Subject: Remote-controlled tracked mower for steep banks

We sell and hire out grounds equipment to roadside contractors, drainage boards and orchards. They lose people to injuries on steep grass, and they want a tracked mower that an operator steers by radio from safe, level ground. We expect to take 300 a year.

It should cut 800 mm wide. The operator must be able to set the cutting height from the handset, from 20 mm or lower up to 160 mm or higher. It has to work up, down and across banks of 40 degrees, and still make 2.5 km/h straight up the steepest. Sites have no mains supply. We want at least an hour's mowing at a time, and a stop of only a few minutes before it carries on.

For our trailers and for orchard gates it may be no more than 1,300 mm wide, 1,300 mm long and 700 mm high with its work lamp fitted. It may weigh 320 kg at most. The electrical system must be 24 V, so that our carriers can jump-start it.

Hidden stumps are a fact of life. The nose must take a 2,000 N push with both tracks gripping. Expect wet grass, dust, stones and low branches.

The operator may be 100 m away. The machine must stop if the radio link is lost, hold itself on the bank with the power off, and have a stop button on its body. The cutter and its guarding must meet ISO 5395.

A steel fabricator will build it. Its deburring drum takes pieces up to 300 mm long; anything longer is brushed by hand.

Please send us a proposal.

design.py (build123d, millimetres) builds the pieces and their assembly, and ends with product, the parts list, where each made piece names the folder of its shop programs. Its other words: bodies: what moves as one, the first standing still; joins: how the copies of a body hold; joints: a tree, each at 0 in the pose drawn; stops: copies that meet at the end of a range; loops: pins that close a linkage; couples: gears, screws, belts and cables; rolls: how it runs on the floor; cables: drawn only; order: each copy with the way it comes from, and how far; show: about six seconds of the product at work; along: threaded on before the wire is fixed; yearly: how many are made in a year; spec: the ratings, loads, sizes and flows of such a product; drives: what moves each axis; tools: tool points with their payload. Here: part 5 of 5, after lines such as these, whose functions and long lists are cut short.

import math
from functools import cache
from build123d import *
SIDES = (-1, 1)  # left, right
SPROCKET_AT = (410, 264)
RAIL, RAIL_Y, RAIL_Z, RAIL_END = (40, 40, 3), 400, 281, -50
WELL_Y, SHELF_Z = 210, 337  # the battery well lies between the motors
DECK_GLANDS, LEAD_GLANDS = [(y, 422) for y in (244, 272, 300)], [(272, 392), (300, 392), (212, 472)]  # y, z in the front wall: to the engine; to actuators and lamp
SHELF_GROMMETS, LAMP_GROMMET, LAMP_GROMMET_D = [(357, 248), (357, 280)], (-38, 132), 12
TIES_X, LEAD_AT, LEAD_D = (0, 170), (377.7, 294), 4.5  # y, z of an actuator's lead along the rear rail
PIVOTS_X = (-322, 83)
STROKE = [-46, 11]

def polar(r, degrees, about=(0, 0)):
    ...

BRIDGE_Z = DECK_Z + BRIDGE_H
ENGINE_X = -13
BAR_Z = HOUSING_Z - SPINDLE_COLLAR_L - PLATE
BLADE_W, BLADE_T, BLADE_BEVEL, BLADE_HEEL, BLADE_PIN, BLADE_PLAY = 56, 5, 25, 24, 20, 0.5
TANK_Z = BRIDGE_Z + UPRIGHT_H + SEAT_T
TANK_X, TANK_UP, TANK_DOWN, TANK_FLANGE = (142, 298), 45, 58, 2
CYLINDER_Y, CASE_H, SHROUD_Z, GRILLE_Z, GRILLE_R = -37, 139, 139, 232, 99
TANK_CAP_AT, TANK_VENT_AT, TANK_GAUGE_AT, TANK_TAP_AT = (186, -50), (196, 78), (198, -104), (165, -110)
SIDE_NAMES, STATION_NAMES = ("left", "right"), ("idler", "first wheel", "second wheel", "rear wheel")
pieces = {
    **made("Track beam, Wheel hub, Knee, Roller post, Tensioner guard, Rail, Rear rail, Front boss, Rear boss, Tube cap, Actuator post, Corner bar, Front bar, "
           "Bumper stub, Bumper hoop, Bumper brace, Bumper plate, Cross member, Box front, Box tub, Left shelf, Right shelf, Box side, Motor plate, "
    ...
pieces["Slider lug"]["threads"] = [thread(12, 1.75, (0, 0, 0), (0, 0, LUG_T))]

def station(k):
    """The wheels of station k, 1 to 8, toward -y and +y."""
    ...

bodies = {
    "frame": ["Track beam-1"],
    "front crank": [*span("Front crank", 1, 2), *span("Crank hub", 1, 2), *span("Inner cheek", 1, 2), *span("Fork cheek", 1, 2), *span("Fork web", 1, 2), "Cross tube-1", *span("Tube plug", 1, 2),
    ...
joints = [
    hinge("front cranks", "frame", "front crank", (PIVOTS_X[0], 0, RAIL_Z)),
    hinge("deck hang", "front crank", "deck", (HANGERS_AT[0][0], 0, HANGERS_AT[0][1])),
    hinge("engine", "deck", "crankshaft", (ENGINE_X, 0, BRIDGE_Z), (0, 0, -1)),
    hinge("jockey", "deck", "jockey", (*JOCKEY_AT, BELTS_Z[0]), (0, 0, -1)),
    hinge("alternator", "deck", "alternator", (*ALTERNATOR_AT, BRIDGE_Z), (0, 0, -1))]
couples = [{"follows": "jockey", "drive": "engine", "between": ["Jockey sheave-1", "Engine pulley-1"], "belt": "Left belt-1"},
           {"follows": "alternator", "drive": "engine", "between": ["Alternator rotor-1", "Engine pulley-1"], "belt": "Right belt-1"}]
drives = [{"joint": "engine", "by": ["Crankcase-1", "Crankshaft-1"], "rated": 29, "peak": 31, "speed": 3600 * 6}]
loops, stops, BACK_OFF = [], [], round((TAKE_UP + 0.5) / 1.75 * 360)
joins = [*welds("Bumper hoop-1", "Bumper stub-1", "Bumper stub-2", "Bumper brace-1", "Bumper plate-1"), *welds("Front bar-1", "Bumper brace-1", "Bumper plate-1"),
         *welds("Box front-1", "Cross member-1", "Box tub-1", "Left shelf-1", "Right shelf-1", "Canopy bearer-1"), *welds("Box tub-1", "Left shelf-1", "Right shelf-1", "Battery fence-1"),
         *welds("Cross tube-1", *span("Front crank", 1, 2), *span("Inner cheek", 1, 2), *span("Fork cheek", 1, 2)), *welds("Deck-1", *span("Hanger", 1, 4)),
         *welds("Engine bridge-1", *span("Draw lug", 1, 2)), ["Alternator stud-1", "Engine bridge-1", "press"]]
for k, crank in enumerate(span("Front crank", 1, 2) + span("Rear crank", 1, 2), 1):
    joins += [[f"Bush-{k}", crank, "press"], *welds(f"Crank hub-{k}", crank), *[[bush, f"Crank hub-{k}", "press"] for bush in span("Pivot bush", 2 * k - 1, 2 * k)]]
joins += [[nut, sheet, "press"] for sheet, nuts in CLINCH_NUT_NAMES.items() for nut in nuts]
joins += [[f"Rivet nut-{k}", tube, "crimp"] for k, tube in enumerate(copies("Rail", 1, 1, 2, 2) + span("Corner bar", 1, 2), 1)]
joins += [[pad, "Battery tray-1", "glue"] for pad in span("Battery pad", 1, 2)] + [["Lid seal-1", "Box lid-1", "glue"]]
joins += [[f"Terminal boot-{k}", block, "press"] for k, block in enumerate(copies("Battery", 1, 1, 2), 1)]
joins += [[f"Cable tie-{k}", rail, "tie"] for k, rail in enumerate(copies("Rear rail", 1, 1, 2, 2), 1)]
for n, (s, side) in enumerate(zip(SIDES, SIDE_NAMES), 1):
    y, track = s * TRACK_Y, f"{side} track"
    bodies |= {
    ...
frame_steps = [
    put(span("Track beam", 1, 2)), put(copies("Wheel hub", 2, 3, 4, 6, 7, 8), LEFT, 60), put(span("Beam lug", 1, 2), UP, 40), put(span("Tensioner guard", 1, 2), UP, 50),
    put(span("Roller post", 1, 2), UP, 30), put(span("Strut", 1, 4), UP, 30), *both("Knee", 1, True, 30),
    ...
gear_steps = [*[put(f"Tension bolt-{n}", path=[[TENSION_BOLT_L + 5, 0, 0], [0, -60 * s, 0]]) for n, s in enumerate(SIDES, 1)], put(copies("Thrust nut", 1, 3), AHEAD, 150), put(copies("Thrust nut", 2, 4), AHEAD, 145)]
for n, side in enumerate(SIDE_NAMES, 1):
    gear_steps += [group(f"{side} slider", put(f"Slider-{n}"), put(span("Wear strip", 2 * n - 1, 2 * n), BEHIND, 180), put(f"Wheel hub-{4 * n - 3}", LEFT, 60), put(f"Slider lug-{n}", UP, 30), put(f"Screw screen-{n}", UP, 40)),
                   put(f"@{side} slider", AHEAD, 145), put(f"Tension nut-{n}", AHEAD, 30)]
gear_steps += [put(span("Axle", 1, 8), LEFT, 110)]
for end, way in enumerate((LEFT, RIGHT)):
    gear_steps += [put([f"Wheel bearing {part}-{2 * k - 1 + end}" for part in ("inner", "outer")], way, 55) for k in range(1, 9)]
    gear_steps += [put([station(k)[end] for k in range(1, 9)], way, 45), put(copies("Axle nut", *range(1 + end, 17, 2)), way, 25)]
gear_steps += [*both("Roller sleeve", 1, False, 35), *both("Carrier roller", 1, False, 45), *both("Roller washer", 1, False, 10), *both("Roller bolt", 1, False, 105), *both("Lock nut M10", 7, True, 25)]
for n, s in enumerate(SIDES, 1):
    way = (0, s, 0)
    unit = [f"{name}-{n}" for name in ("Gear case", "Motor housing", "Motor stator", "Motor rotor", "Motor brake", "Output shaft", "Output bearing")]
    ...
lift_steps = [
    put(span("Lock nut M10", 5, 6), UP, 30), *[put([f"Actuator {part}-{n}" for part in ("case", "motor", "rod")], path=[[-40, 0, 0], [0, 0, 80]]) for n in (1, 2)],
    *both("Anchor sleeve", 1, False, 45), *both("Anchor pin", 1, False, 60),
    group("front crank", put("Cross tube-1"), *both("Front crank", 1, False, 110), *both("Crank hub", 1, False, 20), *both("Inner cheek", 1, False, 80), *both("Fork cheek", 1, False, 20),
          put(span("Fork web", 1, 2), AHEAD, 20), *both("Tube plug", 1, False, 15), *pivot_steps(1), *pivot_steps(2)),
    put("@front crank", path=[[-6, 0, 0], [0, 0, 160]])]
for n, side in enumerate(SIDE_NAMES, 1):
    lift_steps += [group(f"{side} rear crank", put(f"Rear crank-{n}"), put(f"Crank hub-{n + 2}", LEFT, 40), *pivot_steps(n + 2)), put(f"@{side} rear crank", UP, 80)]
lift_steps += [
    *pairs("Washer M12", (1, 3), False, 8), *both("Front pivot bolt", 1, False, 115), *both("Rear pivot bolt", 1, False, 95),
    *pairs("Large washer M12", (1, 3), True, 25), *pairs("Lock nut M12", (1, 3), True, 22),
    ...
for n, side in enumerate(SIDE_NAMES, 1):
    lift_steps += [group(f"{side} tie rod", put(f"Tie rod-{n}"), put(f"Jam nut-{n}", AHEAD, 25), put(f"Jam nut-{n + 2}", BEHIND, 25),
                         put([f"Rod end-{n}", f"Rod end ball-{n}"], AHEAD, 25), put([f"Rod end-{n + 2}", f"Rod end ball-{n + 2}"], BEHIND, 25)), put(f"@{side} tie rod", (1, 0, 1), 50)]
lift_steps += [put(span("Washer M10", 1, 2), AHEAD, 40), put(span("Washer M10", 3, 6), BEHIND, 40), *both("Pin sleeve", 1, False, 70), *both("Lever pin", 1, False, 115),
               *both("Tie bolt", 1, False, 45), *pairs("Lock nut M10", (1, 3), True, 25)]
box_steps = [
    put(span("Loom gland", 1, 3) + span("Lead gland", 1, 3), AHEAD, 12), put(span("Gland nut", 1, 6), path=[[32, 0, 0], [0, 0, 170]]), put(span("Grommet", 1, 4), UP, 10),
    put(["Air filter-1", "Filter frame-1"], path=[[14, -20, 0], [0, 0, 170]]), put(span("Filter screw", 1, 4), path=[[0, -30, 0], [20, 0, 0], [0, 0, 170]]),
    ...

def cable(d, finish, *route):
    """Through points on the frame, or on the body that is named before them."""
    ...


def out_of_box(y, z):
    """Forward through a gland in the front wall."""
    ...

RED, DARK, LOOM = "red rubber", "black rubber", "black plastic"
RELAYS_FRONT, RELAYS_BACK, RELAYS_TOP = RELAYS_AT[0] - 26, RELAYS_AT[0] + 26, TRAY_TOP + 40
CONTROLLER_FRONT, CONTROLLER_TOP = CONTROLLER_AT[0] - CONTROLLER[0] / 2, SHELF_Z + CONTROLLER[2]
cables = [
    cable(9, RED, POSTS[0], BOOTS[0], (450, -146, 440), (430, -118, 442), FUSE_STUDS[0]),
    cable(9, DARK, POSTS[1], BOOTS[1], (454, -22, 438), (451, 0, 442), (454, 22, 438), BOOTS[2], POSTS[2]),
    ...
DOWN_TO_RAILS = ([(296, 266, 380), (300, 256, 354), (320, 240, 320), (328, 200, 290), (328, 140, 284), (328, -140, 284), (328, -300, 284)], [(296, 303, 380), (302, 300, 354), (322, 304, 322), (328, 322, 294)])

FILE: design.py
for k, s in enumerate(SIDES):
    for phase, entry, finish in ((-1, 131, RED), (0, 123, DARK), (1, 139, "blue rubber")):
        (x, y), (u, v) = polar(3.7, 120 * phase, SHELF_GROMMETS[1]), polar(53, entry, SPROCKET_AT)
        spread = s * (SHELF_GROMMETS[1][1] + 8 * phase)
        cables += [cable(6.3, finish, (CONTROLLER_FRONT, spread, 364), (x + 9, spread, 359), (x, s * y, SHELF_Z + 3), (x, s * y, SHELF_Z - 8), (u - 10, s * (y - 9), v + 11), (u, s * 265, v))]
    (x, y), gland = SHELF_GROMMETS[0], LEAD_GLANDS[k][0]
    cables += [
        cable(5, LOOM, (CONTROLLER_FRONT, s * (y + 5), 360), (364, s * (y + 4), 356), (x, s * (y + 3), SHELF_Z + 3), (x, s * (y + 3), SHELF_Z - 8), (360, s * 246, 306), (372, s * 258, 294)),
        cable(4, LOOM, (CONTROLLER_FRONT, s * (y - 5), 356), (364, s * (y - 4), 352), (x, s * (y - 3), SHELF_Z + 3), (x, s * (y - 3), SHELF_Z - 8), (354, s * 238, 298), (372, s * 238, 286.2)),
        cable(LEAD_D, LOOM, (RELAYS_FRONT, -166 + 23 * k, 434), (352, -140 + 20 * k, 440 + 6 * k), (351, 0, 442 + 6 * k), (353, 200, 444 + 6 * k), (378, gland - 14, 440), (386, gland - 10, 408), (366, gland, 393),
              *out_of_box(*LEAD_GLANDS[k]), *DOWN_TO_RAILS[k], (326, s * 345, 288), (306, s * 372, 294),
              *[(x, s * LEAD_AT[0], z) for x, z in ((266, LEAD_AT[1]), (240, LEAD_AT[1]), (TIES_X[1], LEAD_AT[1]), (PIVOTS_X[1], 298), (TIES_X[0], LEAD_AT[1]))], (-120, s * 376, 304), (-220, s * 386, 308),
              f"{SIDE_NAMES[k]} actuator", (-200, s * 392, 314), (-150, s * RAIL_Y, 314), (-132, s * RAIL_Y, 321))]
cables += [  # fuel from the tap to the pump and on to the carburettor; breather hose; plug lead in its heat-proof conduit
    cable(10, DARK, "deck", (*TANK_TAP_AT, TANK_Z - TANK_DOWN - 18), (160, -116, 304), (126, -166, 308), (84, -186, 366), (58, -172, 418), (ENGINE_X + 48, -163, BRIDGE_Z + 187)),
    cable(9, DARK, "deck", (ENGINE_X + 12, -166, BRIDGE_Z + 138), (-12, -174, 356), (-20, -174, 322), (-70, -166, 304), (-130, -156, 304), (ENGINE_X - 140, -156, BRIDGE_Z + 58)),
    cable(10, DARK, "deck", (-210, -214, BRIDGE_Z + 118), (-222, -222, 346), (-240, -218, 330), (-256, -170, 322), (-262, -120, 318), (-262, -87, 318)),
    cable(12, LOOM, "deck", (-250, 96, BRIDGE_Z + SHROUD_Z), (-278, 122, 376), (-298, 140, 350), (-300, 120, 312), (-280, 60, 300), (-232, 25, 300))]

product = {
    "name": "Remote-controlled tracked mower, 800 mm cut",
    "yearly": 300,
    "pieces": pieces, "bodies": bodies, "joins": joins, "joints": joints, "loops": loops, "couples": couples, "stops": stops, "drives": drives,
    "tools": [{"on": "Deck-1", "at": [ENGINE_X, 0, BAR_Z - BLADE_T], "payload_kg": 0}],
    "rolls": {"along": [-1, 0, 0], "wheels": [[f"{side} first wheel", station(4 * n - 2)[0]] for n, side in enumerate(SIDE_NAMES, 1)], "driven_by": "left first wheel"},
    "cables": cables,
    "order": frame_steps + gear_steps + lift_steps + box_steps,
    "show": [{"move": {"left lift": -30}, "seconds": 1.5},
             {"move": {"engine": 2160, "left track": 540, "right track": 540}, "seconds": 3.5, "steady": True},
             {"move": {"left lift": STROKE[1]}, "seconds": 1.5}],
    "spec": {"size": [1100, 1200, None], "grams": 285000, "volts": 24,
             "loads": [{"on": "Front bar-1", "newtons": 2000, "way": [1, 0, 0]}, {"joint": "left track", "newton_metres": 160}]}}  # pushing against a stump with both tracks gripping
